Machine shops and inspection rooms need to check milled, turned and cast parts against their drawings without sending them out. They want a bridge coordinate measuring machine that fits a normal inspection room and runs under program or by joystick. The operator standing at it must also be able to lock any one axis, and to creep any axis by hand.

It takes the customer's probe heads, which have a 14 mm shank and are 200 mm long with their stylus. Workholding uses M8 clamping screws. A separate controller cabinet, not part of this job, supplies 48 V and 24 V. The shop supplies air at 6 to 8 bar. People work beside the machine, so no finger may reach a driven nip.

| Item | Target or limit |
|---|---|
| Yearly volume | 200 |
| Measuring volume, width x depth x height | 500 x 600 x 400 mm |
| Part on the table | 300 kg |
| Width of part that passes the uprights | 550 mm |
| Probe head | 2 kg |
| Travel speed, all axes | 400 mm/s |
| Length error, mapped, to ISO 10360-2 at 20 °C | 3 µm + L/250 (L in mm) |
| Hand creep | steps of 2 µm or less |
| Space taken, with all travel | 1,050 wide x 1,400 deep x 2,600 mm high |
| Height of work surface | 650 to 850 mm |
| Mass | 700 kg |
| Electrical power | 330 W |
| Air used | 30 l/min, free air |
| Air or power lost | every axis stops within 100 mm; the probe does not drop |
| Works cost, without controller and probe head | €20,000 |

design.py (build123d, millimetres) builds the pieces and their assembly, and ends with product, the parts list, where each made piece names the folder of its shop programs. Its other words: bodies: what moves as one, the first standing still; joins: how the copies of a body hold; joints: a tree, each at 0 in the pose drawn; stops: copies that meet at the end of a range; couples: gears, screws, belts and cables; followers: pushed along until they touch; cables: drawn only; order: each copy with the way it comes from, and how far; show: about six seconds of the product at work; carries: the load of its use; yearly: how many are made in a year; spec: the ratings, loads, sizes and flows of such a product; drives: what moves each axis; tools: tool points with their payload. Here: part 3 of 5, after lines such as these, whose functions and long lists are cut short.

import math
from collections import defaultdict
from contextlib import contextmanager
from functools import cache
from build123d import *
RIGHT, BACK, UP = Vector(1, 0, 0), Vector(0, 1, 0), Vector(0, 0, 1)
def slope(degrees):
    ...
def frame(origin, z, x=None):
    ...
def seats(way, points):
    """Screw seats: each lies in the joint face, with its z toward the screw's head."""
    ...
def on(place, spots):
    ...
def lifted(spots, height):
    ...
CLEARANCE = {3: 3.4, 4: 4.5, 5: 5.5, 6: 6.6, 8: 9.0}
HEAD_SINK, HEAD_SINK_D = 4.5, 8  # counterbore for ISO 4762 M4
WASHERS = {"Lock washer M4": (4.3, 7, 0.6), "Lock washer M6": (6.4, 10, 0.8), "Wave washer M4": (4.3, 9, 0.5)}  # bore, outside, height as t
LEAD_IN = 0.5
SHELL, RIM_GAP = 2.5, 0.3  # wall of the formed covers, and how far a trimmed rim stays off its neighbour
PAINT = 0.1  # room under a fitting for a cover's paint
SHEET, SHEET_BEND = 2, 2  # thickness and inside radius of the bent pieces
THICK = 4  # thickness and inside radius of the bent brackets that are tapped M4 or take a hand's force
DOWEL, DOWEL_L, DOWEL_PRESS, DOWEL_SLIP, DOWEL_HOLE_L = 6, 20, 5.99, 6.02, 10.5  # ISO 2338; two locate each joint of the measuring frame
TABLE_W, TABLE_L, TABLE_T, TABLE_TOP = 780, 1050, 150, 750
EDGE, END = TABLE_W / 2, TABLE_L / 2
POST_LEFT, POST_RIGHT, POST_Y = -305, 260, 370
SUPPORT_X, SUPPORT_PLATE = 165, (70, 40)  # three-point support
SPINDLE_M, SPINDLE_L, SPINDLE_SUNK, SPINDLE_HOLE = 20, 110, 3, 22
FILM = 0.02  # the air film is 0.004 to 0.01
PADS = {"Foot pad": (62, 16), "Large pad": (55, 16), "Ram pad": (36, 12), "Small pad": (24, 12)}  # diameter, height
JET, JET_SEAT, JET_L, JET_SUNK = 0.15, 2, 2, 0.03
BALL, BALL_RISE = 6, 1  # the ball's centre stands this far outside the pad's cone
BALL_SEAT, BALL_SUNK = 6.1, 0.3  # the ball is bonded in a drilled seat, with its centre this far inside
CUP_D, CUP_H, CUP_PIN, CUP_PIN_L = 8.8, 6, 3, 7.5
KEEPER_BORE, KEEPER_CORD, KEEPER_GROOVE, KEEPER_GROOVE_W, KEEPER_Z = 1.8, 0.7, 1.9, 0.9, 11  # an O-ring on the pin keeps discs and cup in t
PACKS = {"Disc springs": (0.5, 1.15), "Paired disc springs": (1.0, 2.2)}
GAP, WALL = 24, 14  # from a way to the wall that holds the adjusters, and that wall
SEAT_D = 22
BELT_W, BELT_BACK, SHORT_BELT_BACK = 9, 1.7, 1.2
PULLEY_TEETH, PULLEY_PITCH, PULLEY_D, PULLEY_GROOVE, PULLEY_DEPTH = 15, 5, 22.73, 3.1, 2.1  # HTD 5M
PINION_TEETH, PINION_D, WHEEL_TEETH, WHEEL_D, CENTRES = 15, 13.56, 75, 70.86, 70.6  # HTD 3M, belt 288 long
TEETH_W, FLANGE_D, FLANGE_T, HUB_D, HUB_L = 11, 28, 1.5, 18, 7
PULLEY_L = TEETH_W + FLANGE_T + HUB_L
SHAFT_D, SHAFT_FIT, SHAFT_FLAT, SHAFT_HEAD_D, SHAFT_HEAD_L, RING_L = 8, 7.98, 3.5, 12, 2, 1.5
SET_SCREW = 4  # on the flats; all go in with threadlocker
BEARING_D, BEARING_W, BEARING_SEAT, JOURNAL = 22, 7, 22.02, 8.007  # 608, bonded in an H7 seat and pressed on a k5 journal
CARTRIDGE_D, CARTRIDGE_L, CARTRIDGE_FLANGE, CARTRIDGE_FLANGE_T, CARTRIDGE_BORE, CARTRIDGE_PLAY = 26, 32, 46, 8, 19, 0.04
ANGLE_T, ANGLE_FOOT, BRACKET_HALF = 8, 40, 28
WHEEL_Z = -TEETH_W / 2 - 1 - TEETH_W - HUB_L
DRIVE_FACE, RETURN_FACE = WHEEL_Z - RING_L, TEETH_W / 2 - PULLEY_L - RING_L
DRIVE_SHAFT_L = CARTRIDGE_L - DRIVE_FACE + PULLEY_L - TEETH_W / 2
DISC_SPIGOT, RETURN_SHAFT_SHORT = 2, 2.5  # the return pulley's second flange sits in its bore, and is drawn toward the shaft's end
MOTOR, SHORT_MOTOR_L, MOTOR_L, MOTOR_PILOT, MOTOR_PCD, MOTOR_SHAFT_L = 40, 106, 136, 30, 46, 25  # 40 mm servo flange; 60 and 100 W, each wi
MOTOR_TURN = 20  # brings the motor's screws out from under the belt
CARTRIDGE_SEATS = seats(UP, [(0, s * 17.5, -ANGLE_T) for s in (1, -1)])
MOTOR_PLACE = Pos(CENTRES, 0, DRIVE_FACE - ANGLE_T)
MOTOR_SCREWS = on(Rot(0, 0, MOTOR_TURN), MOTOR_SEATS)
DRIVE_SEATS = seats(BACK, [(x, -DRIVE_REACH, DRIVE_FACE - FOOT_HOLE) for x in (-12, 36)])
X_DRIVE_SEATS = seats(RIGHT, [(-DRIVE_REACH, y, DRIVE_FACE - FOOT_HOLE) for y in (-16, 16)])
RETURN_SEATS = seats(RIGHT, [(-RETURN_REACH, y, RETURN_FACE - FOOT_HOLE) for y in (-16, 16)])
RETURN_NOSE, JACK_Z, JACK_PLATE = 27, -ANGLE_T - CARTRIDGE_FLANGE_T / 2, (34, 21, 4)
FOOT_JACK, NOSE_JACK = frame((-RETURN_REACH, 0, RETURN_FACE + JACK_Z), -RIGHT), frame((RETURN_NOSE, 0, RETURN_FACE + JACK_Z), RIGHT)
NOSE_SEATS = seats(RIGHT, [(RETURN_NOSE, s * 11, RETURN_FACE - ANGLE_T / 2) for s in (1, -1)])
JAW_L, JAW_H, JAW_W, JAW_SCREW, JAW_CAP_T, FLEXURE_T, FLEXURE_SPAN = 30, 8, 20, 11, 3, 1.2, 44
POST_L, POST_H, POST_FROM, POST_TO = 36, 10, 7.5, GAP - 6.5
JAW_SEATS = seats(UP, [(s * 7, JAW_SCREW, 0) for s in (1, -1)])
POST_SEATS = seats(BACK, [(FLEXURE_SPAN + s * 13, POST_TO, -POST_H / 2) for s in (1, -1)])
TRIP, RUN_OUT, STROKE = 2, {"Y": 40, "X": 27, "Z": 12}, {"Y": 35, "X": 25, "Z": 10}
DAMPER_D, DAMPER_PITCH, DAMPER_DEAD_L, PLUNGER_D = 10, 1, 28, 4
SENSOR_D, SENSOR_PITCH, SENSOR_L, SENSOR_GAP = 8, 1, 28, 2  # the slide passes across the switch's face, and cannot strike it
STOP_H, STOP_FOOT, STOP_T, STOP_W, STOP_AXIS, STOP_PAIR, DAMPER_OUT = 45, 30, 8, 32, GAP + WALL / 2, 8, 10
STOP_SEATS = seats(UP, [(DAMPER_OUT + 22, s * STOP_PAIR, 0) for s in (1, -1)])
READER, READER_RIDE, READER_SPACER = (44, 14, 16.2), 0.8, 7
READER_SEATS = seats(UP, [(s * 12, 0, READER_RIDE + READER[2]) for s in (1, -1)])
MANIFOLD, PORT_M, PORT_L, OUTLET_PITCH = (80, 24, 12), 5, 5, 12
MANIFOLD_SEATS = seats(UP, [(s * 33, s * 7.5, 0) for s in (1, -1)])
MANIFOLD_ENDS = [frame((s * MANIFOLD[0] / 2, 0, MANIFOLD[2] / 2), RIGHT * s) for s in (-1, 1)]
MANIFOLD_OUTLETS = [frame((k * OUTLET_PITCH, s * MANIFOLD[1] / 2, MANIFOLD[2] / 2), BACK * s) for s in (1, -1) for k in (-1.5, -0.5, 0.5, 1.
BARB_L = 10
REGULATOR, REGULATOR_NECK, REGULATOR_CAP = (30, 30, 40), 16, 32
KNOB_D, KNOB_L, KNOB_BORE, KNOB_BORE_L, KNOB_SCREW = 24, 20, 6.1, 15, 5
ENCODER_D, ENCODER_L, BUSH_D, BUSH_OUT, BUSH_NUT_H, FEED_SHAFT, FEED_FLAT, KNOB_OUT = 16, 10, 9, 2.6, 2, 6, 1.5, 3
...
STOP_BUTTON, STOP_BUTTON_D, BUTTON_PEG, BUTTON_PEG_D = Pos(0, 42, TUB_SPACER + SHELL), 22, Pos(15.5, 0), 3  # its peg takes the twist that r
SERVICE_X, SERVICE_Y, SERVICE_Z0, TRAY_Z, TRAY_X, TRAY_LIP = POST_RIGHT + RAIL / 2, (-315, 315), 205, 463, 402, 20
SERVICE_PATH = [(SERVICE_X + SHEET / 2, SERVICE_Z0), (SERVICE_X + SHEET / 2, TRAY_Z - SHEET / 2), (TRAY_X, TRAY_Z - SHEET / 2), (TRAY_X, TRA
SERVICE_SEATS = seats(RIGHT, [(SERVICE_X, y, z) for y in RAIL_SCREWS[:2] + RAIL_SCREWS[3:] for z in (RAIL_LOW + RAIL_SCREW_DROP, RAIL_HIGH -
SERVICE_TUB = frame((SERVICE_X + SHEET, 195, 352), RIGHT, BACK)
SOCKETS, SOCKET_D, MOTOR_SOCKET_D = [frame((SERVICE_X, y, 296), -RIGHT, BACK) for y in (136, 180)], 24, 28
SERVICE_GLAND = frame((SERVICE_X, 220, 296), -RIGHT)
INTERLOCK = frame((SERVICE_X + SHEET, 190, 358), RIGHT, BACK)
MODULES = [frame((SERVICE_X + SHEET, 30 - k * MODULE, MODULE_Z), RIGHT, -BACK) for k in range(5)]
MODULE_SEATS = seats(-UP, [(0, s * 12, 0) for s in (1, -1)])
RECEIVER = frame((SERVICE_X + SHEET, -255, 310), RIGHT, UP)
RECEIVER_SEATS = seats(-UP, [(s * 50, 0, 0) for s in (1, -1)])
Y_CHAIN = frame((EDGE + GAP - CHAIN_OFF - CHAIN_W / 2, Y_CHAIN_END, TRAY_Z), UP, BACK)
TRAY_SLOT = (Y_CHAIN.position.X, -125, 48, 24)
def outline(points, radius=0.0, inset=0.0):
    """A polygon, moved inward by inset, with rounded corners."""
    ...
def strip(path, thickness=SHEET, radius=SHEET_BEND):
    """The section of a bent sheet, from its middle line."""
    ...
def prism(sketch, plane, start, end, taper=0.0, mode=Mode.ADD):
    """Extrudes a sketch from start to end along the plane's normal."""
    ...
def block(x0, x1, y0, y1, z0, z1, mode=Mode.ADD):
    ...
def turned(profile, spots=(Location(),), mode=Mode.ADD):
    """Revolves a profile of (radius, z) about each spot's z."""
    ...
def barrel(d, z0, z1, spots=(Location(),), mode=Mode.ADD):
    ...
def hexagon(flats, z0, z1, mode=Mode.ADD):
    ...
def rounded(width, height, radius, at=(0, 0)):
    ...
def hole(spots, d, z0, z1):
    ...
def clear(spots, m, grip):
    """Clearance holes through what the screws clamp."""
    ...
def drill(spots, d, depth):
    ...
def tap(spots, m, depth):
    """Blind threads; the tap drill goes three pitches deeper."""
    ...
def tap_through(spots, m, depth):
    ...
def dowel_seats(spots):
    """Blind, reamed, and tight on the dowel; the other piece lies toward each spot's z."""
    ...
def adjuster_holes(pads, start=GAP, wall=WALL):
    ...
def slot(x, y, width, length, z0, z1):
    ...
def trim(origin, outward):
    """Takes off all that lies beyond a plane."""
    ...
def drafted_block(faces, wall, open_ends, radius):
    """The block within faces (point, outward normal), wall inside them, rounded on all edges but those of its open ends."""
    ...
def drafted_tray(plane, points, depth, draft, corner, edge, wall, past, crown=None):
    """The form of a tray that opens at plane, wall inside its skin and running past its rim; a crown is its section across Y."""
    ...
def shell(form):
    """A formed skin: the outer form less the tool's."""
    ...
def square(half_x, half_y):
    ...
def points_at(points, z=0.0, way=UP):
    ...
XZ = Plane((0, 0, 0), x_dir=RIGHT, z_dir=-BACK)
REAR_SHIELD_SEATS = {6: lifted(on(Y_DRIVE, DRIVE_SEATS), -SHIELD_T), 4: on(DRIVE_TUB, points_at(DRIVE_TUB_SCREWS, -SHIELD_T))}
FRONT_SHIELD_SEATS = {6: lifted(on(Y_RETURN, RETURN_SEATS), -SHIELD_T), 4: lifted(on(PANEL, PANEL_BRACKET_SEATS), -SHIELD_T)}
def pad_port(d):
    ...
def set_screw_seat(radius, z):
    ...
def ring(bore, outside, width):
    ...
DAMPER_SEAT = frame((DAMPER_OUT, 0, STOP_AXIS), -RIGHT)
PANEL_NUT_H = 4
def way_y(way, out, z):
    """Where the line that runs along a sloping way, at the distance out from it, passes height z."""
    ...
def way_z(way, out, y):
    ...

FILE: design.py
def roof(out, front, rear, top, bottom):
    """An outline that follows the beam's two slopes at a distance, from its lower front corner round to its lower rear one."""
    return [(front, bottom), (front, way_z(FRONT_WAY, out, front)), (way_y(FRONT_WAY, out, top), top), (way_y(REAR_WAY, out, top), top), (rear, way_z(REAR_WAY, out, rear)), (rear, bottom)]


BEAM_HOLLOW = roof(-BEAM_WALL, *BEAM_ROOM, BEAM_FLOOR)


@cache
def make_beam():
    with BuildPart() as part:
        prism(outline(roof(0, BEAM_NOSE, BEAM_TAIL, BEAM_H, 0)), Plane.YZ, BEAM_LEFT, BEAM_RIGHT)
        prism(outline(BEAM_HOLLOW, BEAM_ROOM_R), Plane.YZ, BEAM_LEFT, BEAM_RIGHT, mode=Mode.SUBTRACT)
        for x, way in ((BEAM_LEFT, -RIGHT), (BEAM_RIGHT, RIGHT)):
            tap(seats(way, [(x, y, z) for y, z in BEAM_END_HOLES]), 6, 15)
        tap_through(on(SLIM_LEG * LEG_HEAD, LEG_HEAD_SEATS), 6, BEAM_FLOOR)
        tap_through(on(BEAM_IN_FOOT.inverse(), LEG_HIGH_SEATS), 8, BEAM_FLOOR)
        drill(on(BEAM_IN_FOOT.inverse(), LEG_HIGH_DOWELS), DOWEL_SLIP, DOWEL_HOLE_L)
        hole(X_LIMITS, SENSOR_D, 0, GAP - SENSOR_GAP + BEAM_FLOOR)
        tap([spot for stop in X_STOPS for spot in on(stop, STOP_SEATS)], 4, 9)
        hole([SLIM_LEG * Pos(0, SLIM_HOSE_Y)], SLIM_HOSE_HOLE, 0, BEAM_FLOOR)
        slot(CABLE_SLOT[0] + EDGE, CABLE_SLOT[1] - BEAM_IN_FOOT.position.Y, *CABLE_SLOT[2:], 0, BEAM_FLOOR)
        hole([BEAM_PORT], BEAM_PORT_D, -BEAM_WALL - 10, 0)
    return part.part


BAR_Y = TROUGH_REAR - SHEET - BAR / 2


def belt_slots(wall):
    """Through a guard's wall at x; they are open below, so that the guard can be lowered over the X belt."""
    for side in (1, -1):
        run = X_BELT_Y - NIP_Y + side * PULLEY_D / 2
        block(wall - THICK, wall + THICK, run - BELT_SLOT / 2, run + BELT_SLOT / 2, -NIP_H / 2, X_BELT_Z - NIP_Z + BELT_W / 2 + BELT_SLOT_OVER, Mode.SUBTRACT)


@cache
def make_nip_guard():
    with BuildPart() as part:
        prism(strip(NIP_PATH, THICK, THICK), Plane.XY, NIP_LOW, NIP_H / 2)
        clear(NIP_SEATS, 4, THICK)
        belt_slots(NIP_END)
    return part.part


@cache
def make_drive_guard():
    with BuildPart() as part:
        prism(strip(DRIVE_GUARD_PATH, THICK, THICK), Plane.XY, -NIP_H / 2, NIP_H / 2)
        clear(DRIVE_GUARD_SEATS, 4, THICK)
        belt_slots(-NIP_REACH)
    return part.part


def end_plate():
    """In the beam's frame, with the beam's end at x = 0 and the plate toward +x."""
    prism(outline(CAP_SIDE, CAP_R - PLATE_INSET, PLATE_INSET), Plane.YZ, 0, PLATE_T)
    clear(seats(RIGHT, [(0, y, z) for y, z in BEAM_END_HOLES]), 6, PLATE_T)
    clear(seats(RIGHT, [(0, BAR_Y, BAR_MID + z) for z in BAR_END_HOLES]), 4, PLATE_T)
    tap_through(seats(RIGHT, [(PLATE_T, y, z) for y, z in CAP_SCREWS]), 4, PLATE_T)
    tap_through(on(Pos(-BEAM_RIGHT, 0, 0) * DRIVE_GUARD, DRIVE_GUARD_SEATS), 4, PLATE_T)
    prism(rounded(50, 50, 12, (62, 62)), Plane.YZ, 0, PLATE_T, mode=Mode.SUBTRACT)  # hand hole to the hoses in the beam


@cache
def make_right_end_plate():
    with BuildPart() as part:
        end_plate()
        tap_through(on(Pos(-BEAM_RIGHT, 0, 0) * X_DRIVE, X_DRIVE_SEATS), 6, PLATE_T)
    return part.part


@cache
def make_left_end_plate():
    with BuildPart() as part:
        end_plate()
        mirror(about=Plane.YZ, mode=Mode.REPLACE)
        tap_through(on(Pos(-BEAM_LEFT, 0, 0) * X_RETURN, RETURN_SEATS), 6, PLATE_T)
        clear([Pos(-BEAM_LEFT, 0, 0) * X_RETURN * FOOT_JACK], 4, PLATE_T)
    return part.part


def end_cap_form(wall=0.0, past=0.0):
    low, high = CAP_FLAT
    run = 60
    fall = CAP_DEPTH - run * slope(CAP_CROWN)
    with BuildSketch(mode=Mode.PRIVATE) as crown:
        add(outline([(-20, low - run), (fall, low - run), (CAP_DEPTH, low), (CAP_DEPTH, high), (fall, high + run), (-20, high + run)], inset=wall))
        fillet(crown.vertices().group_by(Axis.X)[-1], CAP_CROWN_R - wall)
    return drafted_tray(Plane.YZ, CAP_SIDE, CAP_DEPTH, CAP_DRAFT, CAP_R, CAP_EDGE, wall, past, crown.sketch)


def end_cap():
    shell(end_cap_form)
    clear(seats(RIGHT, [(CAP_DEPTH - SHELL, y, z) for y, z in CAP_SCREWS]), 4, SHELL)


@cache
def make_right_end_cap():
    with BuildPart() as part:
        end_cap()
    return part.part


BUSH_HOLE = BUSH_D + 0.2


@cache
def make_left_end_cap():
    with BuildPart() as part:
        end_cap()
        mirror(about=Plane.YZ, mode=Mode.REPLACE)
        hole([Pos(-BEAM_LEFT, 0, 0) * X_FEED], BUSH_HOLE, -SHELL, 0)
    return part.part


BAR_REAR_SEATS = seats(BACK, [(0, BAR / 2, z) for z in BAR_REAR_HOLES])
BARS = [Pos(BEAM_LEFT + BAR / 2, BAR_Y, BAR_MID), Pos(BEAM_RIGHT - BAR / 2, BAR_Y, BAR_MID)]


@cache
def make_cover_bar():
    with BuildPart() as part:
        Box(BAR, BAR, BAR_L)
        tap_through(seats(RIGHT, [(BAR / 2, 0, z) for z in BAR_END_HOLES]) + BAR_REAR_SEATS, 4, BAR)
    return part.part


@cache
def make_beam_cover():
    with BuildPart() as part:
        prism(strip(TROUGH_PATH), Plane.YZ, BEAM_LEFT + LEAD_IN, BEAM_RIGHT - LEAD_IN)
        for start, end in zip(APRON_ENDS, (BEAM_LEFT, BEAM_RIGHT)):
            block(start, end, TROUGH_FRONT - SHEET, TROUGH_FRONT + SHEET, APRON_LOW, APRON_TOP, Mode.SUBTRACT)
        clear([spot for bar in BARS for spot in on(bar, BAR_REAR_SEATS)] + on(X_CHAIN, CHAIN_SEATS), 4, SHEET)
    return part.part


# ================================================================ Carriage
def saddle_casting():
    bottom = -GAP - CAST_STOCK
    band = roof(SADDLE_OUT, SADDLE_FRONT - CAST_STOCK, SADDLE_REAR + CAST_STOCK, SADDLE_TOP + CAST_STOCK, bottom) + roof(SADDLE_IN, *SADDLE_ROOM, bottom)[::-1]

    def wing(way, along):
        corners = [(way * Pos(0, along + s * WING_W / 2, out)).position for s, out in ((-1, SADDLE_IN), (1, SADDLE_IN), (1, SADDLE_OUT), (-1, SADDLE_OUT))]
        return outline([(corner.Y, corner.Z) for corner in corners], 4)

    with BuildPart(mode=Mode.PRIVATE) as part:
        for side in (1, -1):
            prism(outline(band, SADDLE_R), Plane.YZ, 0, side * SADDLE_HALF, taper=SADDLE_DRAFT)
            for way, along in ((FRONT_WAY, LOW_WAY), (REAR_WAY, REAR_PAD_WAY)):
                prism(wing(way, along), Plane.YZ, 0, side * SADDLE_WING, taper=SADDLE_DRAFT)
    return part.part


@cache
def make_carriage_body():
    with BuildPart() as part:
        add(saddle_casting())
        for origin, outward in (((0, SADDLE_FRONT, 0), -BACK), ((0, SADDLE_REAR, 0), BACK), ((0, 0, SADDLE_TOP), UP), ((0, 0, -GAP), -UP)):
            trim(origin, outward)
        hole(X_FRONT_PADS + X_REAR_PADS, SEAT_D, GAP + WALL, SADDLE_OUT + 2)
        adjuster_holes(X_FRONT_PADS + X_REAR_PADS)
        tap(STRAP_SEATS, 6, 13)
        tap_through(HOUSING_SEATS, 6, SADDLE_ROOM[0] - SADDLE_FRONT + 2)
        tap_through(DECK_SEATS, 6, SADDLE_TOP - SADDLE_ROOM[2] + 2)
        tap(OUTRIGGER_SEATS, 4, 10)
        dowel_seats(HOUSING_DOWELS + DECK_DOWELS)
    return part.part


@cache
def make_carriage_strap():
    """Closes the carriage under the beam."""
    front, rear = STRAP_WAIST_Y
    with BuildPart() as part:
        prism(rounded(2 * STRAP_HALF, SADDLE_REAR - SADDLE_FRONT, 3, (0, (SADDLE_REAR + SADDLE_FRONT) / 2)), Plane.XY, -GAP - WALL, -GAP)
        for side in (1, -1):
            prism(rounded(STRAP_HALF, rear - front, 6.5, (side * (STRAP_WAIST + STRAP_HALF / 2), (front + rear) / 2)), Plane.XY, -GAP - WALL, -GAP, mode=Mode.SUBTRACT)
        adjuster_holes([X_UNDER_PAD])
        clear(STRAP_SEATS, 6, WALL)
        clear(lifted(on(X_READER, READER_SEATS), READER_SPACER), 3, WALL)
    return part.part


@cache
def make_outrigger():
    """Ties the X belt and the X chain to the carriage."""
    with BuildPart() as part:
        prism(strip(OUTRIGGER_PATH, OUTRIGGER_T, OUTRIGGER_T), Plane.YZ, *OUTRIGGER_X)
        clear(OUTRIGGER_SEATS + on(X_COUPLING, POST_SEATS), 4, OUTRIGGER_T)
        tap_through(on(X_CHAIN_SHOE, CHAIN_END_SEATS), 4, OUTRIGGER_T)
    return part.part


HOLDERS = [TUBE_AT * Pos(0, 0, z) for z in HOLDER_ZS]

@cache
def make_ram_housing():
    bolts = HOUSING_SEATS + DECK_EDGE_SEATS
    with BuildPart() as part:
        prism(rounded(HOUSING, HOUSING, HOUSING_R, (RAM_X, RAM_Y)), Plane.XY, HOUSING_Z0, HOUSING_Z1)
        prism(rounded(HOUSING - 2 * HOUSING_WALL, HOUSING - 2 * HOUSING_WALL, HOUSING_ROOM_R, (RAM_X, RAM_Y)), Plane.XY, HOUSING_Z0, HOUSING_Z1, mode=Mode.SUBTRACT)
        adjuster_holes(Z_SMALL_PADS + Z_FIXED_PADS + Z_SPRUNG_PADS, RAM_GAP, HOUSING_WALL)
        clear(bolts, 6, HOUSING_WALL)
        hole(bolts, ACCESS_D, HOUSING - HOUSING_WALL, HOUSING)
        for x in BOLT_XS:
            prism(rounded(*HOSE_WINDOW[:2], HOSE_WINDOW[0] / 2, (x, HOSE_WINDOW[2])), XZ, -HOUSING_FRONT - HOUSING_WALL, -HOUSING_FRONT, mode=Mode.SUBTRACT)
        hole(HOUSING_DOWELS, DOWEL_SLIP, 0, HOUSING_WALL)
        clear(on(Z_READER, READER_SEATS), 3, HOUSING_WALL)
        hole([READER_LEAD], LEAD_HOLE, -HOUSING_WALL, 0)
        tap_through(on(Z_MANIFOLD, MANIFOLD_SEATS) + RELIEF_SEATS + HOOD_BRACKET_SEATS + [spot for holder in HOLDERS for spot in on(holder, HOLDER_SEATS)], 4, HOUSING_WALL)
    return part.part


@cache
def make_deck():
    with BuildPart() as part:
        prism(rounded(2 * DECK_HALF, DECK_REAR - SADDLE_FRONT, 3, (0, (DECK_REAR + SADDLE_FRONT) / 2)), Plane.XY, SADDLE_TOP, DECK_TOP)
        prism(rounded(56, 64, 10, (4, -22)), Plane.XY, SADDLE_TOP, DECK_TOP, mode=Mode.SUBTRACT)  # over the upper front adjuster
        clear(DECK_SEATS + MAST_FOOT_SEATS, 6, DECK_T)
        hole(MAST_FOOT_SEATS, MAST_FOOT_SINK_D, MAST_FOOT_GRIP, DECK_T)
        clear([RIB_FOOT_SEAT], 4, DECK_T)
        hole([RIB_FOOT_SEAT], HEAD_SINK_D, RIB_GRIP, DECK_T)
        hole(DECK_DOWELS + MAST_DOWELS, DOWEL_SLIP, 0, DECK_T)
        tap(DECK_EDGE_SEATS, 6, 15)
    return part.part


TOWER_SEATS = seats(BACK, [(MAST_X, y, z) for y, z in TOWER_SPACERS])


@cache
def make_upper_frame():
    with BuildPart() as part:
        prism(outline(MAST_SIDE), Plane.YZ, MAST_FACE - MAST_T, MAST_FACE)
        for at in MAST_WINDOWS:
            prism(rounded(*MAST_WINDOW, at), Plane.YZ, MAST_FACE - MAST_T, MAST_FACE, mode=Mode.SUBTRACT)
        tap(MAST_FOOT_SEATS + MAST_TOP_SEATS, 6, 16)
        dowel_seats(MAST_DOWELS)
        clear(RIB_SEATS, 4, MAST_T)
        hole(Z_LIMITS, SENSOR_D, 0, SENSOR_L)
        hole([MAST_LEAD], MAST_LEAD_HOLE, -MAST_T, 0)
        tap(TOWER_SEATS, 4, 10)
        tap_through(on(Z_DRIVE, DRIVE_SEATS), 6, MAST_T)
        tap_through([spot for stop in Z_STOPS for spot in on(stop, STOP_SEATS)] + on(X_MANIFOLD, MANIFOLD_SEATS), 4, MAST_T)
        tap_through(on(Z_BOARD, points_at(JUNCTION_HOLES)), 3, MAST_T)
    return part.part


@cache
def make_frame_rib():
    with BuildPart() as part:
        prism(outline(RIB_SIDE), XZ, -RIB_Y - RIB_T / 2, -RIB_Y + RIB_T / 2)
        fillet(part.edges().filter_by(Axis.Y).filter_by(lambda e: (round(e.center().X), round(e.center().Z)) == RIB_SIDE[1]), RIB_ARCH_R)
        tap(RIB_SEATS + [RIB_FOOT_SEAT, RIB_TOP_SEAT], 4, 13)
    return part.part


@cache
def make_frame_top():
    with BuildPart() as part:
        prism(outline([(MAST_X - 10, MAST_NOSE - 2), (RIB_HEAD, MAST_NOSE - 2), (RIB_HEAD, RIB_Y + 6), (MAST_X - 10, RIB_Y + 6)], 3), Plane.XY, MAST_TOP, MAST_TOP + CROWN_T)
        clear(MAST_TOP_SEATS, 6, CROWN_T)
        clear([RIB_TOP_SEAT, Z_RETURN * FOOT_JACK], 4, CROWN_T)
        tap_through(on(Z_RETURN, RETURN_SEATS), 6, CROWN_T)
    return part.part


def tube_holder():
    plan = [(-HOLDER_R, -HOLDER_EAR), (HOLDER_EAR_T - HOLDER_R, -HOLDER_EAR), (HOLDER_EAR_T - HOLDER_R, -HOLDER_R), (HOLDER_R, -HOLDER_R), (HOLDER_R, HOLDER_R), (-HOLDER_R, HOLDER_R)]
    with BuildSketch(mode=Mode.PRIVATE) as sketch:
        add(outline(plan))
        fillet(sketch.vertices().filter_by(lambda v: v.X > 1 - HOLDER_R and v.Y > 1 - HOLDER_EAR), 3.5)
    prism(sketch.sketch, Plane.XY, 0, HOLDER_H)
    clear(HOLDER_SEATS, 4, HOLDER_EAR_T)


@cache
def make_tube_holder():
    with BuildPart() as part:
        tube_holder()
        hole([Location()], TUBE_D + 2 * TUBE_PLAY, 0, HOLDER_H)
        hole([Location()], BED_D, HOLDER_H - BED_L, HOLDER_H)
    return part.part


CYLINDER_PORT = frame((4, -HOLDER_R, 7), -BACK, RIGHT)


@cache
def make_cylinder_foot():
    with BuildPart() as part:
        tube_holder()
        hole([Location()], TUBE_D + 2 * TUBE_PLAY, HOLDER_H - SOCKET_L, HOLDER_H)
        hole([Location()], TUBE_BORE - 2, 3, HOLDER_H)
        hole([CYLINDER_PORT], PORT_M, -HOLDER_R, 0)
    return part.part


@cache
def make_balance_tube():
    return ring(TUBE_BORE, TUBE_D, TUBE_L)


@cache
def make_relief_bracket():
    with BuildPart() as part:
        prism(strip(RELIEF_PATH), Plane.YZ, RAM_X - RELIEF_HALF, RAM_X + RELIEF_HALF)
        clear(RELIEF_SEATS, 4, SHEET)
        hole([RELIEF_REGULATOR], REGULATOR_NECK + 0.5, 0, SHEET)
    return part.part


def tower_sides(draft):
    """The tower's two sides, drafted away from the seam: forward for a negative draft."""
    return [((s * TOWER_HALF, SEAM, HOOD_TOP), (s, slope(draft), slope(TOWER_TAPER))) for s in (1, -1)]


def hood_sides(draft):
    return [((s * HOOD_HALF, SEAM, 0), (s, slope(draft), 0)) for s in (1, -1)]


def front_cover_form(wall=0.0, past=0.0):
    face = Plane((0, TOWER_FRONT, 70), x_dir=RIGHT, z_dir=(0, -1, slope(TOWER_LEAN)))
    shoulder = Plane((0, SEAM, HOOD_TOP), z_dir=(0, -slope(HOOD_SLOPE), 1))
    tower = tower_sides(-FRONT_DRAFT) + [(face.origin, face.z_dir), ((0, SEAM, TOWER_TOP), (0, -slope(TOP_DRAFT), 1))]
    hood = hood_sides(-HOOD_DRAFT) + [((0, HOOD_FRONT, 0), -BACK), (shoulder.origin, shoulder.z_dir), ((0, SEAM, HOOD_BOTTOM), (0, -slope(HOOD_DRAFT), -1))]
    rear = ((0, SEAM + past + 30, 0), BACK)
    with BuildPart(mode=Mode.PRIVATE) as form:
        add(drafted_block(tower, wall, [rear, ((0, 0, 0), -UP)], TOWER_R))
        grow = wall * slope(22.5)
        recess = rounded(2 * (RECESS_HALF + grow), 600 + 2 * grow, RECESS_R + grow, (0, RECESS_FROM - face.origin.Z + 300))
        with BuildPart(mode=Mode.SUBTRACT) as hollow:
            prism(recess, face, -RECESS_DEPTH - wall, 15, taper=-45)
            fillet(hollow.faces().sort_by(Axis(face.origin, face.z_dir))[0].edges(), RECESS_EDGE + wall)
        fillet(form.edges(Select.NEW), RECESS_EDGE - wall)
        add(drafted_block(hood, wall, [rear], HOOD_R))
        trim((0, SEAM + past, 0), BACK)

        def at_tower_foot(edge):
            points = [edge @ t for t in (0, 0.5, 1)]
            return points[1].Y < SEAM - 5 and all(abs(shoulder.to_local_coords(p).Z + wall) < 0.01 and abs(p.X) < TOWER_HALF + 4 and p.Y > TOWER_FRONT - 10 for p in points)

        fillet(form.edges().filter_by(at_tower_foot), BLEND_R + wall)
    return form.part


def rear_cover_form(wall=0.0, past=0.0):
    tower = tower_sides(REAR_DRAFT) + [((0, TOWER_REAR, 0), BACK), ((0, SEAM, TOWER_TOP), (0, slope(TOP_DRAFT), 1))]
    hood = hood_sides(HOOD_DRAFT) + [((0, 90, 0), BACK), ((0, SEAM, HOOD_TOP), (0, slope(HOOD_DRAFT), 1))]
    open_ends = [((0, SEAM - past, 0), -BACK), ((0, 0, -20 - past), -UP)]
    with BuildPart(mode=Mode.PRIVATE) as form:
        add(drafted_block(tower, wall, open_ends, TOWER_R))
        add(drafted_block(hood, wall, open_ends, HOOD_R))
        fillet([e for e in form.edges(Select.NEW) if e.center().Y > SEAM + 1 and e.center().Z > 0], BLEND_R + wall)
    return form.part


def seam_place(side, z):
    """On the inside of the seam: x points out of the tower, y along the rear cover's wall on either side."""
    half = TOWER_HALF - (z - HOOD_TOP) * slope(TOWER_TAPER) - SHELL
    return Pos(side * half, SEAM, z) * Rot(0, -side * TOWER_TAPER, 0) * Rot(0, 90 - side * 90, 0)


SEAM_PLACES = [seam_place(side, z) for side in (1, -1) for z in STRAP_ZS]
SEAM_FRONT = Rot(0, 0, -FRONT_DRAFT) * frame((0, -SEAM_SCREW, 0), RIGHT)
SEAM_REAR = Rot(0, 0, REAR_DRAFT) * frame((0, SEAM_SCREW, 0), RIGHT)
SEAM_PATH = [(-THICK / 2 - SEAM_STRAP[1] * slope(FRONT_DRAFT), -SEAM_STRAP[1]), (-THICK / 2, 0), (-THICK / 2 - SEAM_STRAP[1] * slope(REAR_DRAFT), SEAM_STRAP[1])]
RAM_NOTCH = (RAM_X - RAM_W / 2 - RAM_CLEAR, RAM_X + RAM_W / 2 + RAM_CLEAR, RAM_Y - RAM_W / 2 - RAM_CLEAR)
BEAM_NOTCH_Z = BEAM_H + BEAM_CLEAR + 1
BEAM_NOTCH = [(SEAM - 20, way_z(FRONT_WAY, BEAM_CLEAR, SEAM - 20)), (way_y(FRONT_WAY, BEAM_CLEAR, BEAM_NOTCH_Z), BEAM_NOTCH_Z), (TOWER_REAR + 20, BEAM_NOTCH_Z), (TOWER_REAR + 20, -40), (SEAM - 20, -40)]


@cache
def make_front_cover():
    """Carriage hood and tower front in one skin."""
    with BuildPart() as part:
        shell(front_cover_form)
        block(*RAM_NOTCH, SEAM, HOOD_BOTTOM - 1, HOOD_BOTTOM + 12, Mode.SUBTRACT)
        hole([Z_FEED], BUSH_HOLE, -SHELL - 1, 1)
        hole([place * SEAM_FRONT for place in SEAM_PLACES] + HOOD_SEATS, CLEARANCE[4], -1, SHELL + 1)
    return part.part


@cache
def make_rear_cover():
    with BuildPart() as part:
        shell(rear_cover_form)
        prism(outline(BEAM_NOTCH, BEAM_NOTCH_R), Plane.YZ, -HOOD_HALF - 1, HOOD_HALF + 1, mode=Mode.SUBTRACT)
        hole([place * SEAM_REAR for place in SEAM_PLACES], CLEARANCE[4], -1, SHELL + 1)
        clear(seats(BACK, [(MAST_X, TOWER_REAR - SHELL, z) for _, z in TOWER_SPACERS]), 4, SHELL)
    return part.part


@cache
def make_seam_strap():
    with BuildPart() as part:
        prism(strip(SEAM_PATH, THICK, THICK), Plane.XY, -SEAM_STRAP[0] / 2, SEAM_STRAP[0] / 2)
        hole([SEAM_FRONT, SEAM_REAR], 4, -THICK - 1, 1)
    return part.part


def hood_floor(y):
    return y, (HOOD_BASE * Pos(0, y - SEAM, THICK / 2)).position.Z


HOOD_BRACKET_PATH = [(HOUSING_FRONT - THICK / 2, -43), hood_floor(HOUSING_FRONT - THICK / 2), hood_floor(-222)]


@cache
def make_hood_bracket():
    """Holds the hood's floor to the ram housing, so that a push cannot swing the covers on to the ram."""
    with BuildPart() as part:
        prism(strip(HOOD_BRACKET_PATH, THICK, THICK), Plane.YZ, RAM_X - HOOD_BRACKET_HALF, RAM_X + HOOD_BRACKET_HALF)
        clear(HOOD_BRACKET_SEATS, 4, THICK)
        hole(HOOD_SEATS, 4, -THICK - 1, 1)
    return part.part


# ================================================================ Ram
def ram_section(width):
    a, b = width / 2, width / 2 - RAM_EDGE - (width - RAM_W)
    return [(a, -b), (a, b), (b, a), (-b, a), (-a, b), (-a, -b), (-b, -a), (b, -a)]


@cache
def make_ram():
    with BuildPart() as part:
        prism(outline(ram_section(RAM_W)), Plane.XY, HEAD_T, RAM_L)
        hole([Location()], RAM_BORE, HEAD_T, RAM_L)
        tap(points_at(RAM_CORNERS, RAM_L) + points_at(RAM_CORNERS, HEAD_T, -UP), 4, 13)
    return part.part


HEAD_SET_SCREW = frame((RAM_W / 2, 0, HEAD_T / 2), RIGHT)


@cache
def make_head_flange():
    with BuildPart() as part:
        prism(outline(ram_section(RAM_W)), Plane.XY, 0, HEAD_T)
        spigot = RAM_BORE / 2 - 0.2
        turned([(0, HEAD_T), (spigot, HEAD_T), (spigot, HEAD_T + HEAD_SPIGOT - LEAD_IN), (spigot - LEAD_IN, HEAD_T + HEAD_SPIGOT), (0, HEAD_T + HEAD_SPIGOT)])
        turned([(0, 0), (SHANK_D / 2 + LEAD_IN, 0), (SHANK_D / 2, LEAD_IN), (SHANK_D / 2, HEAD_T + HEAD_SPIGOT), (0, HEAD_T + HEAD_SPIGOT)], mode=Mode.SUBTRACT)
        drill([PROBE_SOCKET], PROBE_SOCKET_D, PROBE_SOCKET_L)
        hole([PROBE_WAY], PROBE_WAY_D, -HEAD_SPIGOT - HEAD_T / 2, 0)
        clear(points_at(RAM_CORNERS, HEAD_T, -UP), 4, HEAD_T)
        hole(points_at(RAM_CORNERS), HEAD_SINK_D, 0, HEAD_SINK)
        tap_through([HEAD_SET_SCREW], 5, RAM_W / 2)
    return part.part


@cache
def make_ram_cap():
    """Its tongue passes the two Z limit switches, and runs between the dampers."""
    with BuildPart() as part:
        prism(outline(RAM_CAP_PLAN, 6.5), Plane.XY, 0, RAM_CAP_T)
        clear(points_at(RAM_CORNERS), 4, RAM_CAP_T)
        hole(points_at(RAM_CORNERS, RAM_CAP_T), HEAD_SINK_D, -HEAD_SINK, 0)
        hole([Location()], 12, 0, RAM_CAP_T)  # probe lead
        tap_through(on(Pos(0, ARM_Y, RAM_CAP_T), BALANCE_ARM_SEATS), 4, RAM_CAP_T)
    return part.part


@cache
def make_balance_arm():
    with BuildPart() as part:
        prism(outline(BALANCE_ARM_SIDE), XZ, -BALANCE_ARM_T / 2, BALANCE_ARM_T / 2)
        fillet(part.edges().filter_by(Axis.Y).filter_by(lambda e: (round(e.center().X), round(e.center().Z)) in (BALANCE_ARM_SIDE[2], BALANCE_ARM_SIDE[3], BALANCE_ARM_SIDE[7])), 5.5)
        clear(BALANCE_ARM_SEATS, 4, BALANCE_ARM_SIDE[-1][1])
        clear(on(BALANCE_ARM.inverse() * Z_COUPLING, POST_SEATS), 4, BALANCE_ARM_T)
        hole([Pos(ROD_X, 0, JOINT_Z)], JOINT_SEAT, 0, JOINT_W)
        hole([Pos(ROD_X, 0, JOINT_Z)], JOINT_CLEAR, 0, 20)
    return part.part


@cache
def make_ball_joint():
    """Its inner ring rocks in the outer one, so that the rod finds the tube; drawn as one solid."""
    with BuildPart() as part:
        barrel(JOINT_D, 1, JOINT_W)
        barrel(8, 0, JOINT_W + 1)
        hole([Location()], ROD_D, 0, JOINT_W + 1)
    return part.part


@cache
def make_piston_rod():
    with BuildPart() as part:
        barrel(ROD_D, -ROD_L, 0)
    return part.part


@cache
def make_balance_piston():
    """The rod screws into a ball joint inside it, which is drawn as one with the piston."""
    with BuildPart() as part:
        barrel(PISTON_D, -PISTON_L, 0)
        hole([Location()], ROD_D, -PISTON_THREAD, 0)
    return part.part


# ================================================================ Covers on the base
def panel_form(wall=0.0, past=0.0):
    lean = slope(PANEL_DRAFT)
    faces = [((s * PANEL_HALF, 0, 0), (s, -lean, -lean)) for s in (1, -1)] + [((0, -PANEL_DEPTH, -PANEL_DEPTH * slope(PANEL_SLOPE)), (0, -1, -slope(PANEL_LEAN))), ((0, 0, -PANEL_H), (0, -lean, -1))]
    top = Plane(PANEL_FACE).offset(-wall)
    with BuildPart(mode=Mode.PRIVATE) as form:
        add(drafted_block(faces, wall, [((0, past, 0), BACK), ((0, 0, 50), UP)], PANEL_R))
        trim(top.origin, top.z_dir)
        fillet([e for e in form.faces().sort_by(Axis.Z)[-1].edges() if e.center().Y < past - 1], PANEL_EDGE - wall)
    return form.part


@cache
def make_corner_panel():
    with BuildPart() as part:
        shell(panel_form)
        hole(SWITCHES, 6.2, -SHELL - 1, 1)
        hole(PANEL_SEATS, CLEARANCE[4], -1, SHELL + 1)
        hole([PANEL_GLAND], GLAND_D + 0.5, -SHELL - 1, 1)
        hole([Y_FEED], BUSH_HOLE, -SHELL - 1, 1)
    return part.part


PANEL_BRACKET_Z, PANEL_BRACKET_REACH = SHELL - PANEL_H + THICK / 2, 40
PANEL_BRACKET_TOP = -(SHELL + RIM_GAP + THICK / 2) / math.cos(math.radians(PANEL_SLOPE))
PANEL_BRACKET_PATH = ([(-out, PANEL_BRACKET_TOP - out * slope(PANEL_SLOPE)) for out in (PANEL_BRACKET_REACH, SHIELD_T + THICK / 2)]
                      + [(-out, PANEL_BRACKET_Z + out * slope(PANEL_DRAFT)) for out in (SHIELD_T + THICK / 2, PANEL_BRACKET_REACH)])


@cache
def make_panel_bracket():
    """The panel is screwed to its lower leg; the upper one takes a hand that leans on the switches."""
    with BuildPart() as part:
        prism(strip(PANEL_BRACKET_PATH, THICK, THICK), Plane.YZ, *PANEL_BRACKET_X)
        clear(PANEL_BRACKET_SEATS, 4, THICK)
        hole(PANEL_SEATS, 4, -THICK - 1, 1)
    return part.part


def tub_form(wall=0.0, past=0.0, size=TUB):
    return drafted_tray(Plane.XY, square(size[0] / 2, size[1] / 2), TUB_SPACER + SHELL, TUB_DRAFT, TUB_R, TUB_R - 4, wall, past)


def drive_tub_form(wall=0.0, past=0.0):
    return tub_form(wall, past, DRIVE_TUB_SIZE)


@cache
def make_service_cover():
    """Covers the sockets and the interlock board."""
    with BuildPart() as part:
        shell(tub_form)
        clear(points_at(TUB_SCREWS, TUB_SPACER), 4, SHELL)
        hole(TUB_PORTS, GROMMET_D, -SHELL - 1, 1)
    return part.part


@cache
def make_drive_cover():
    """Closes on the rear shield all round."""
    with BuildPart() as part:
        shell(drive_tub_form)
        clear(points_at(DRIVE_TUB_SCREWS, TUB_SPACER), 4, SHELL)
        hole([DRIVE_TUB_PORT], GROMMET_D, -SHELL - 1, 1)
        hole([STOP_BUTTON], STOP_BUTTON_D + 0.5, -SHELL, 0)
        hole([STOP_BUTTON * BUTTON_PEG], BUTTON_PEG_D + 0.1, -SHELL, 0)
    return part.part


def end_shield(sketch, side, screws):
    """In the table's frame. The belt is laid in from the edge, into two slots that no finger enters."""
    prism(sketch, XZ, -side * END, -side * (END + SHIELD_T))
    for strand in (1, -1):
        z = Y_BELT_Z + strand * PULLEY_D / 2
        block(EDGE + Y_BELT_X - BELT_W / 2 - 1.5, EDGE + GAP + WALL, side * END, side * (END + SHIELD_T), z - SHIELD_SLOT / 2, z + SHIELD_SLOT / 2, Mode.SUBTRACT)
    for m, spots in screws.items():
        clear(spots, m, SHIELD_T)


@cache
def make_rear_shield():
    with BuildPart() as part:
        end_shield(rounded(*DRIVE_TUB_SIZE, TUB_R / 2, (DRIVE_TUB.position.X, DRIVE_TUB.position.Z)), 1, REAR_SHIELD_SEATS)
    return part.part


@cache
def make_front_shield():
    top, bottom = FRONT_SHIELD_TOP, FRONT_SHIELD_INSET - PANEL_H
    corners = [(side * (PANEL_HALF - FRONT_SHIELD_INSET + z * slope(PANEL_DRAFT)), z) for side, z in ((-1, bottom), (1, bottom), (1, top), (-1, top))]
    with BuildSketch() as sketch:
        add(outline([(PANEL.position.X + x, PANEL.position.Z + z) for x, z in corners]))
        fillet(sketch.vertices().group_by(Axis.Y)[0], PANEL_R - FRONT_SHIELD_INSET)
        fillet(sketch.vertices().group_by(Axis.Y)[-1], PANEL_EDGE - SHELL)
    with BuildPart() as part:
        end_shield(sketch.sketch, -1, FRONT_SHIELD_SEATS)
    return part.part


@cache
def make_guide_cover():
    with BuildPart() as part:
        prism(strip(GUARD_PATH), XZ, 2 - END, END - 2)
        prism(rounded(2 * GUARD_NOTCH, 2 * (GUARD_NOTCH_Z - GUARD_BOTTOM), 6, (0, GUARD_BOTTOM)), Plane.YZ, GUARD_GAP, GUARD_GAP + SHEET, mode=Mode.SUBTRACT)
        clear(lifted(GUARD_SEATS, GUARD_GAP), 4, SHEET)
    return part.part


@cache
def make_service_plate():
    with BuildPart() as part:
        prism(strip(SERVICE_PATH), XZ, -SERVICE_Y[1], -SERVICE_Y[0])
        clear(SERVICE_SEATS, 6, SHEET)
        clear([spot for module in MODULES for spot in on(module, MODULE_SEATS)] + on(Y_CHAIN, CHAIN_SEATS) + on(RECEIVER, RECEIVER_SEATS), 4, SHEET)
        hole(on(SERVICE_TUB, points_at(TUB_SCREWS)), CLEARANCE[4], -SHEET, 0)
        hole(on(INTERLOCK, points_at(INTERLOCK_HOLES)), CLEARANCE[3], -SHEET, 0)
        for socket, d in zip(SOCKETS, (SOCKET_D, MOTOR_SOCKET_D)):
            hole([socket], d + 0.5, -SHEET, 0)
        hole([SERVICE_GLAND], GLAND_D + 0.5, -SHEET, 0)
        slot(*TRAY_SLOT, TRAY_Z - SHEET, TRAY_Z)
    return part.part


# ================================================================ Standard parts
CAP_HEAD = {3: 5.5, 4: 7, 5: 8.5, 6: 10, 8: 13}
BUTTON_HEAD = {4: (7.6, 2.2)}
KEY = {2: 2, 3: 2.5, 4: 3, 5: 4, 6: 5, 8: 6}


@cache
def make_screw(m, length):
    with BuildPart() as part:
        turned([(0, -length), (m / 2 - 0.4, -length), (m / 2, 0.4 - length), (m / 2, 0), (CAP_HEAD[m] / 2, 0), (CAP_HEAD[m] / 2, 0.9 * m), (0.45 * CAP_HEAD[m], m), (0, m)])
        hexagon(KEY[m], 0.45 * m, m, Mode.SUBTRACT)
    return part.part


@cache
def make_button_screw(m, length):
    d, h = BUTTON_HEAD[m]
    with BuildPart() as part:
        turned([(0, -length), (m / 2 - 0.4, -length), (m / 2, 0.4 - length), (m / 2, 0), (d / 2, 0), (d / 2, 0.15 * h), (0.45 * d, 0.4 * h), (0.21 * d, h), (0, h)])
        hexagon(KEY[m - 1], 0.4 * h, h, Mode.SUBTRACT)
    return part.part


@cache
def make_countersunk_screw(m, length):
    with BuildPart() as part:
        turned([(0, -length), (m / 2 - 0.4, -length), (m / 2, 0.4 - length), (m / 2, -0.62 * m), (1.12 * m, 0), (0, 0)])
        hexagon(KEY[m - 1], -0.45 * m, 0, Mode.SUBTRACT)
    return part.part


@cache
def make_set_screw(m, length):
    with BuildPart() as part:
        turned([(0, -length), (m / 2 - 0.35, -length), (m / 2, 0.35 - length), (m / 2, 0), (0, 0)])
        hexagon(m / 2, -m / 2, 0, Mode.SUBTRACT)
    return part.part


@cache
def make_nut(m, flats, height):
    with BuildPart() as part:
        hexagon(flats, 0, height)
        hole([Location()], m, 0, height)
    return part.part


@cache
def make_dowel():
    r = DOWEL / 2
    with BuildPart() as part:
        turned([(0, 0), (r - 0.6, 0), (r, 0.6), (r, DOWEL_L - 0.6), (r - 0.6, DOWEL_L), (0, DOWEL_L)])
    return part.part


WASHER_T = 0.8


@cache
def make_washer():
    return ring(4.3, 9, WASHER_T)


@cache
def make_spring_washer(name):
    """Drawn flat, as its screw presses it."""
    return ring(*WASHERS[name])


SPACER_STUD, SPACER_THREAD = {3: 6, 4: 8}, 7


@cache
def make_spacer(m, length):
    with BuildPart() as part:
        hexagon({3: 5.5, 4: 7}[m], 0, length)
        barrel(m, -SPACER_STUD[m], 0)
        hole([Location()], m, length - SPACER_THREAD, length)
    return part.part


@cache
def make_spindle():
    with BuildPart() as part:
        barrel(SPINDLE_M, -SPINDLE_L, 0)
    return part.part


TILT_SCREW_L, TILT_HEAD = 80, 12.5


@cache
def make_tilt_screw():
    with BuildPart() as part:
        barrel(SPINDLE_M, -TILT_SCREW_L, 0)
        hexagon(30, 0, TILT_HEAD)
    return part.part


# ================================================================ Placing, in the order of assembly
places, bodies, joins, joints, couples, drives, stops = defaultdict(list), defaultdict(list, base=[]), [], [], [], [], []
benches, motors, dampers = [[]], {}, defaultdict(list)
current = ["base"]


def xyz(vector):
    return [round(v, 4) + 0.0 for v in vector]


def along(place, way=UP):
    """A direction of a frame, in the product's frame."""
    return (place * Pos(way)).position - place.position


def copy_at(name, place, body=None):
    places[name].append(place)
    copy = f"{name}-{len(places[name])}"
    bodies[body or current[-1]].append(copy)
    return copy


def step(copies, way, travel):
    benches[-1].append({"put": list(copies), "from": xyz(way), "travel": travel})


def step_along(copies, path):
    benches[-1].append({"put": list(copies), "path": [xyz(move) for move in path]})


def put(name, spots, travel=30, come=UP, body=None):
    """Places copies; each comes along `come` of its own frame."""
    spots = [spots] if isinstance(spots, Location) else spots
    copies = [copy_at(name, spot, body) for spot in spots]
    batches = defaultdict(list)
    for copy, spot in zip(copies, spots):
        batches[tuple(xyz(along(spot, come)))].append(copy)
    for way, batch in batches.items():
        step(batch, way, travel)
    return copies


def lay(name, place):
    """A belt, laid round its pulleys."""
    copy = copy_at(name, place)
    benches[-1].append({"put": [copy], "in_place": "wound"})
    return copy


def join(copies, hosts, how):
    joins.extend([copy, host, how] for copy in copies for host in hosts)


@contextmanager
def link(body):
    current.append(body)
    yield
    current.pop()


group_count = defaultdict(int)


@contextmanager
def aside(name, way=UP, travel=100, path=None):
    """What is put together on the bench, and then comes along way, or along path."""
    benches.append([])
    yield
    group_count[name] += 1
    name = f"{name} {group_count[name]}"
    steps = benches.pop()
    benches[-1].append({"group": name, "steps": steps})
    step_along([f"@{name}"], path) if path else step([f"@{name}"], way, travel)


LOCK, WAVE = "Lock washer", "Wave washer"


def head_seats(spots, m, grip, washer):
    """Where the heads bear: on the work, or on washers that are laid on it."""
    if washer:
        put(f"{washer} M{m}", lifted(spots, grip), 5)
        grip += WASHERS[f"{washer} M{m}"][2]
    return lifted(spots, grip)


def screw(spots, m, length, grip, washer=None):
    return put(f"Screw M{m}x{length}", head_seats(spots, m, grip, washer), length + 1)

def button(spots, m, length, grip, washer=None):
    return put(f"Button screw M{m}x{length}", head_seats(spots, m, grip, washer), length + 1)


def spacers(spots, m, length, in_sheet=False):
    put(f"Spacer M{m}x{length}", spots, SPACER_STUD[m] + 1)
    if in_sheet:
        put(f"Nut M{m}", lifted(spots, -SHEET - NUT_H[m]), SPACER_STUD[m], -UP)


def set_screw(place, z, length, flat=SHAFT_FLAT):
    """Bears on the flat of a shaft."""
    return put(f"Set screw M{SET_SCREW}x{length}", place * set_screw_seat(flat + length, z), length + 2)


def dowels(spots, host, come=UP):
    join(put("Dowel pin", lifted(spots, -DOWEL_L / 2), DOWEL_L / 2 + 1, come), host, "press")


FLIP = Rot(180, 0, 0)
NUT_H = {3: 2.4, 4: 3.2, 5: 2.5, 8: 4, 10: 5, 20: 10}


def pad(name, spot, come, travel, further=()):
    """Returns the tip of its nipple."""
    with aside("pad", path=[along(spot, come) * travel, *further]):
        place = spot * Pos(0, 0, FILM)
        body = put(name, place)
        join(put("Jet", place * Pos(0, 0, JET_SUNK), JET_L + 1, -UP), body, "glue")
        port = place * pad_port(PADS[name][0])
        put("Small nipple", port, 5)
    return port * Pos(0, 0, BARB_L)


def adjuster(name, spot, pack=None, outside=GAP + WALL):
    """Ball, cup and discs are made captive on the bench; the stud then goes through the wall as one, into the pad's cone."""
    centre = spot * Pos(0, 0, FILM + PADS[name][1] + BALL_RISE)
    face = centre * Pos(0, 0, -BALL_SUNK)
    with aside("stud", along(spot), outside - PADS[name][1] + BALL):
        seat = put("Ball cup" if pack else "Adjuster", face)
        join(put("Ball", centre, BALL, -UP), seat, "glue")
        if pack:
            put(pack, face * Pos(0, 0, CUP_H), CUP_PIN_L + 1)
            put("Keeper ring", face * Pos(0, 0, KEEPER_Z), 4)
            put("Sprung adjuster", face * Pos(0, 0, CUP_H + PACKS[pack][1]), CUP_PIN_L + 1)
    put("Lock nut M10", spot * Pos(0, 0, outside), 20)


def air_bearing(name, spot, come, travel, pack=None, outside=GAP + WALL, further=()):
    """The pad slides in along its way, and its stud follows."""
    nipple = pad(name, spot, come, travel, further)
    adjuster(name, spot, pack, outside)
    return nipple


def hinge(name, host, place, **more):
    joints.append({"name": name, "type": "hinge", "on": host, "moves": name, "at": xyz(place.position), "axis": xyz(along(place)), **more})


def fine_feed(axis, place):
    """A detented encoder in a cover's wall, and its knob."""
    body = f"{axis} feed"
    unit = [copy_at("Feed encoder", place), copy_at("Feed spindle", place, body)]
    step(unit, -along(place), KNOB_OUT + KNOB_BORE_L + SHELL)
    put("Encoder nut", place * Pos(0, 0, PAINT), KNOB_OUT + KNOB_BORE_L)
    hinge(body, current[-1], place, holds_by=unit[::-1])
    with link(body):
        put("Knob", place * Pos(0, 0, KNOB_OUT), KNOB_BORE_L)
        set_screw(place, KNOB_OUT + KNOB_SCREW, 10, FEED_FLAT)


def spindle_unit(place, face, shaft_name, body, slotted=False):
    """Each bearing is pressed on by its inner ring; the outer rings slide into their seats, and are bonded. The unit goes through the bracket from behind."""
    hinge(body, current[-1], place)
    top, rear = place * Pos(0, 0, face), place * Pos(0, 0, face - CARTRIDGE_L)

    def bearing(spot):
        outer, inner = copy_at("Bearing outer ring", spot), copy_at("Bearing inner ring", spot, body)
        step([outer, inner], along(place), DRIVE_SHAFT_L + 2)
        join([inner], shaft, "press")
        return outer

    with aside("spindle", -along(place), 55):
        shaft = put(shaft_name, rear, body=body)
        first = bearing(rear)
        put("Spacer sleeve", rear * Pos(0, 0, BEARING_W), DRIVE_SHAFT_L + 2, body=body)
        cartridge = put("Bearing cartridge", top, DRIVE_SHAFT_L + 2)
        join([first, bearing(top * Pos(0, 0, -BEARING_W))], cartridge, "glue")
    if slotted:
        put("Washer M4", lifted(on(top, CARTRIDGE_SEATS), ANGLE_T), 5)
    screw(on(top, CARTRIDGE_SEATS), 4, 16, ANGLE_T + slotted * WASHER_T)
    put("Spacer ring", top, 42, body=body)


def drive_unit(axis, place, bracket, spots, length, case):
    """Returns the drive pulley. The motor's socket faces its cable."""
    put(bracket, place, 50, along(spots[0]))
    screw(on(place, spots), 6, length, ANGLE_T)
    shaft, rotor = f"{axis} drive shaft", f"{axis} rotor"
    spindle_unit(place, DRIVE_FACE, "Drive shaft", shaft)
    hinge(rotor, current[-1], place * MOTOR_PLACE)
    kind = case.removesuffix(" case")
    motors[axis] = place * MOTOR_PLACE * Rot(0, 0, 180 + MOTOR_TURN)
    motor = [copy_at(case, motors[axis]), copy_at(f"{kind} rotor", place * MOTOR_PLACE, rotor)]
    step(motor, -along(place), MOTOR_SHAFT_L + 1)
    with link(shaft):
        wheel = put("Reduction wheel", place * Pos(0, 0, WHEEL_Z), 42)
        set_screw(place, WHEEL_Z + HUB_L / 2, 5)
    with link(rotor):
        pinion = put("Motor pinion", place * Pos(CENTRES, 0, WHEEL_Z), 20)
        set_screw(place * Pos(CENTRES, 0, 0), WHEEL_Z + HUB_L / 2, 5)
    short = lay("Reduction belt", place * Pos(0, 0, WHEEL_Z + HUB_L + TEETH_W / 2))
    screw(on(place * MOTOR_PLACE, MOTOR_SCREWS), 4, 16, ANGLE_T)
    couples.append({"follows": rotor, "drive": shaft, "between": pinion + wheel, "belt": short})
    with link(shaft):
        turned_over = place * Pos(0, 0, PULLEY_L - TEETH_W / 2) * FLIP
        pulley = put("End pulley", turned_over, PULLEY_L + 1, -UP)
        set_screw(turned_over, HUB_L / 2, 5)
    drives.append({"joint": axis, "by": motor, "rated": RATED_FORCE[axis], "peak": FORCE_LIMIT[axis], "speed": SPEED, "brake": True})
    return pulley[0]


def return_unit(axis, place, length, by_nose=False):
    """Its jack screw pulls through the plate that it stands on; on the table, which cannot be drilled through, it pulls through a plate on the nose."""
    put("Return bracket", place, 50, RIGHT)
    screw(on(place, RETURN_SEATS), 6, length, ANGLE_T)
    spindle_unit(place * Rot(0, 0, 180 * by_nose), RETURN_FACE, "Return shaft", f"{axis} return shaft", slotted=True)
    with link(f"{axis} return shaft"):
        hub = place * Rot(0, 0, 180 * by_nose) * Pos(0, 0, RETURN_FACE + RING_L)
        pulley = put("End pulley", hub, 42)
        set_screw(hub, HUB_L / 2, 5)
    if by_nose:
        put("Jack plate", place, 10, RIGHT)
        screw(on(place, NOSE_SEATS), 4, 12, JACK_PLATE[2])
        screw([place * NOSE_JACK], 4, 16, JACK_PLATE[2])
    else:
        screw([place * FOOT_JACK], 4, 30, PLATE_T)
    return pulley[0]


def long_belt(axis, drive, idler, pulleys):
    """The belt goes over the return pulley's open end, which the flange then shuts."""
    copy = lay(f"{axis} belt", frame(drive.position, along(drive), idler.position - drive.position))
    couples.append({"follows": f"{axis} return shaft", "drive": f"{axis} drive shaft", "between": pulleys[::-1], "belt": copy})
    with link(f"{axis} return shaft"):
        put("Pulley flange", idler * Pos(0, 0, TEETH_W / 2), DISC_SPIGOT + 2)
        put("Countersunk screw M3x8", idler * Pos(0, 0, TEETH_W / 2 + FLANGE_T), 9)
    return copy


def belt_clamp(axis, place, drive, pulley, belt_copy, direction, grip, length, further=()):
    """The post and its flexure go on the slide; jaw and clamp plate then close round five teeth of the belt."""
    far = place * Pos(FLEXURE_SPAN, 0, 0)
    with aside("belt post", path=[along(place) * (POST_H + 8), *further]):
        put("Belt post", place)
        put("Flexure", place, 5)
        put("Clamp plate", far * Pos(0, 0, FLEXURE_T), 5)
        screw(on(far, JAW_SEATS), 3, 10, FLEXURE_T + JAW_CAP_T)
    screw(on(place, POST_SEATS), 4, length, grip)
    jaw = put("Belt jaw", place, 175, -RIGHT)
    step_along([copy_at("Clamp plate", place * Pos(0, 0, FLEXURE_T))], [along(place) * 10, *further])
    screw(on(place, JAW_SEATS), 3, 10, FLEXURE_T + JAW_CAP_T)
    sense = math.copysign(1, along(drive).cross(place.position - drive.position).dot(direction))
    couples.append({"follows": f"{axis} drive shaft", "drive": axis, "ratio": sense * 360 / (PULLEY_TEETH * PULLEY_PITCH), "between": [pulley] + jaw, "belt": belt_copy})


def damper(axis, place, nut):
    """Screwed in from the front, and locked from behind."""
    body = f"{axis} plunger {len(dampers[axis]) + 1}"
    case, plunger = copy_at(f"{axis} damper", place), copy_at(f"{axis} plunger", place, body)
    step([case, plunger], along(place), STROKE[axis] + DAMPER_DEAD_L)
    put("Lock nut M10x1", place * Pos(0, 0, -nut - NUT_H[10]), STROKE[axis] + DAMPER_DEAD_L + 1 - nut, -UP)
    joints.append({"name": body, "type": "slide", "on": current[-1], "moves": body, "at": xyz(place.position), "axis": xyz(along(place)), "range": [-STROKE[axis], 0]})
    stops.extend({"joint": body, "at": end, "between": [plunger, case]} for end in (-STROKE[axis], 0))
    dampers[axis].append((body, case, plunger))


def end_stop(axis, place):
    put("Stop bracket", place, 10)
    screw(on(place, STOP_SEATS), 4, 16, STOP_T)
    damper(axis, place * DAMPER_SEAT * Pos(0, 0, DAMPER_OUT), DAMPER_OUT + STOP_T)


def limit_switch(place, nut, come):
    """Returns its tail."""
    put("Limit switch", place, SENSOR_L + 1, come)
    put("Lock nut M8", place * Pos(0, 0, nut), SENSOR_L, come)
    return place * Pos(0, 0, SENSOR_L)


def reader(place, come, travel, wall=WALL, spacer=True):
    """Its ride height is shimmed once the pads are set; the shims are left out."""
    put("Scale reader", place, travel, come)
    if spacer:
        put("Reader spacer", place, travel, come)
    screw(on(place, READER_SEATS), 3, 25 if spacer else 16, wall + spacer * READER_SPACER)


def manifold(place, outlets, ends):
    """Returns the tips of its nipples: of the ends, and of the outlets."""
    with aside("manifold", along(place), 20):
        put("Manifold", place)
        put("Large nipple", on(place, [MANIFOLD_ENDS[k] for k in ends]), 5)
        put("Small nipple", on(place, [MANIFOLD_OUTLETS[k] for k in outlets]), 5)
        spare = [port for k, port in enumerate(MANIFOLD_ENDS) if k not in ends] + [port for k, port in enumerate(MANIFOLD_OUTLETS) if k not in outlets]
        put("Port plug", on(place, spare), 5)
    screw(on(place, MANIFOLD_SEATS), 4, 20, MANIFOLD[2])
    return lifted(on(place, MANIFOLD_ENDS), BARB_L), lifted(on(place, MANIFOLD_OUTLETS), BARB_L)


def mount_board(name, place, holes, in_sheet=False):
    spacers(on(place, points_at(holes)), 3, BOARD_LIFT, in_sheet)
    put(name, place * Pos(0, 0, BOARD_LIFT), 10)
    screw(on(place, points_at(holes)), 3, 6, BOARD_LIFT + BOARD_T)


def through_wall(name, nut, place, wall, travel=20):
    put(name, place, travel)
    put(nut, place * Pos(0, 0, -wall - PANEL_NUT_H), travel - 4, -UP)


# 0.32 N m (X: 0.19) through 5 : 1 on a 23.9 mm pulley, less 5 % in the belts; the brakes hold as much
RATED_FORCE, SPEED = {"Y": 127, "X": 76, "Z": 127}, 400
FORCE_LIMIT = {"Y": 150, "X": 95, "Z": 150}  # the drivers' current limits: below what lifts a pad, and well above the 65, 27 and 6 N of 1 m/s2

# ---------------------------------------------------------------- Stand
CORNERS = [Pos(x, y) * Rot(0, 0, turn) for x, y, turn in ((POST_RIGHT, POST_Y, 0), (POST_LEFT, POST_Y, 90), (POST_LEFT, -POST_Y, 180), (POST_RIGHT, -POST_Y, 270))]
SUPPORTS = [Pos(SUPPORT_X, POST_Y), Pos(SUPPORT_X, -POST_Y), Pos(POST_LEFT, 0) * Rot(0, 0, 90)]
TABLE_BOTTOM = TABLE_TOP - TABLE_T
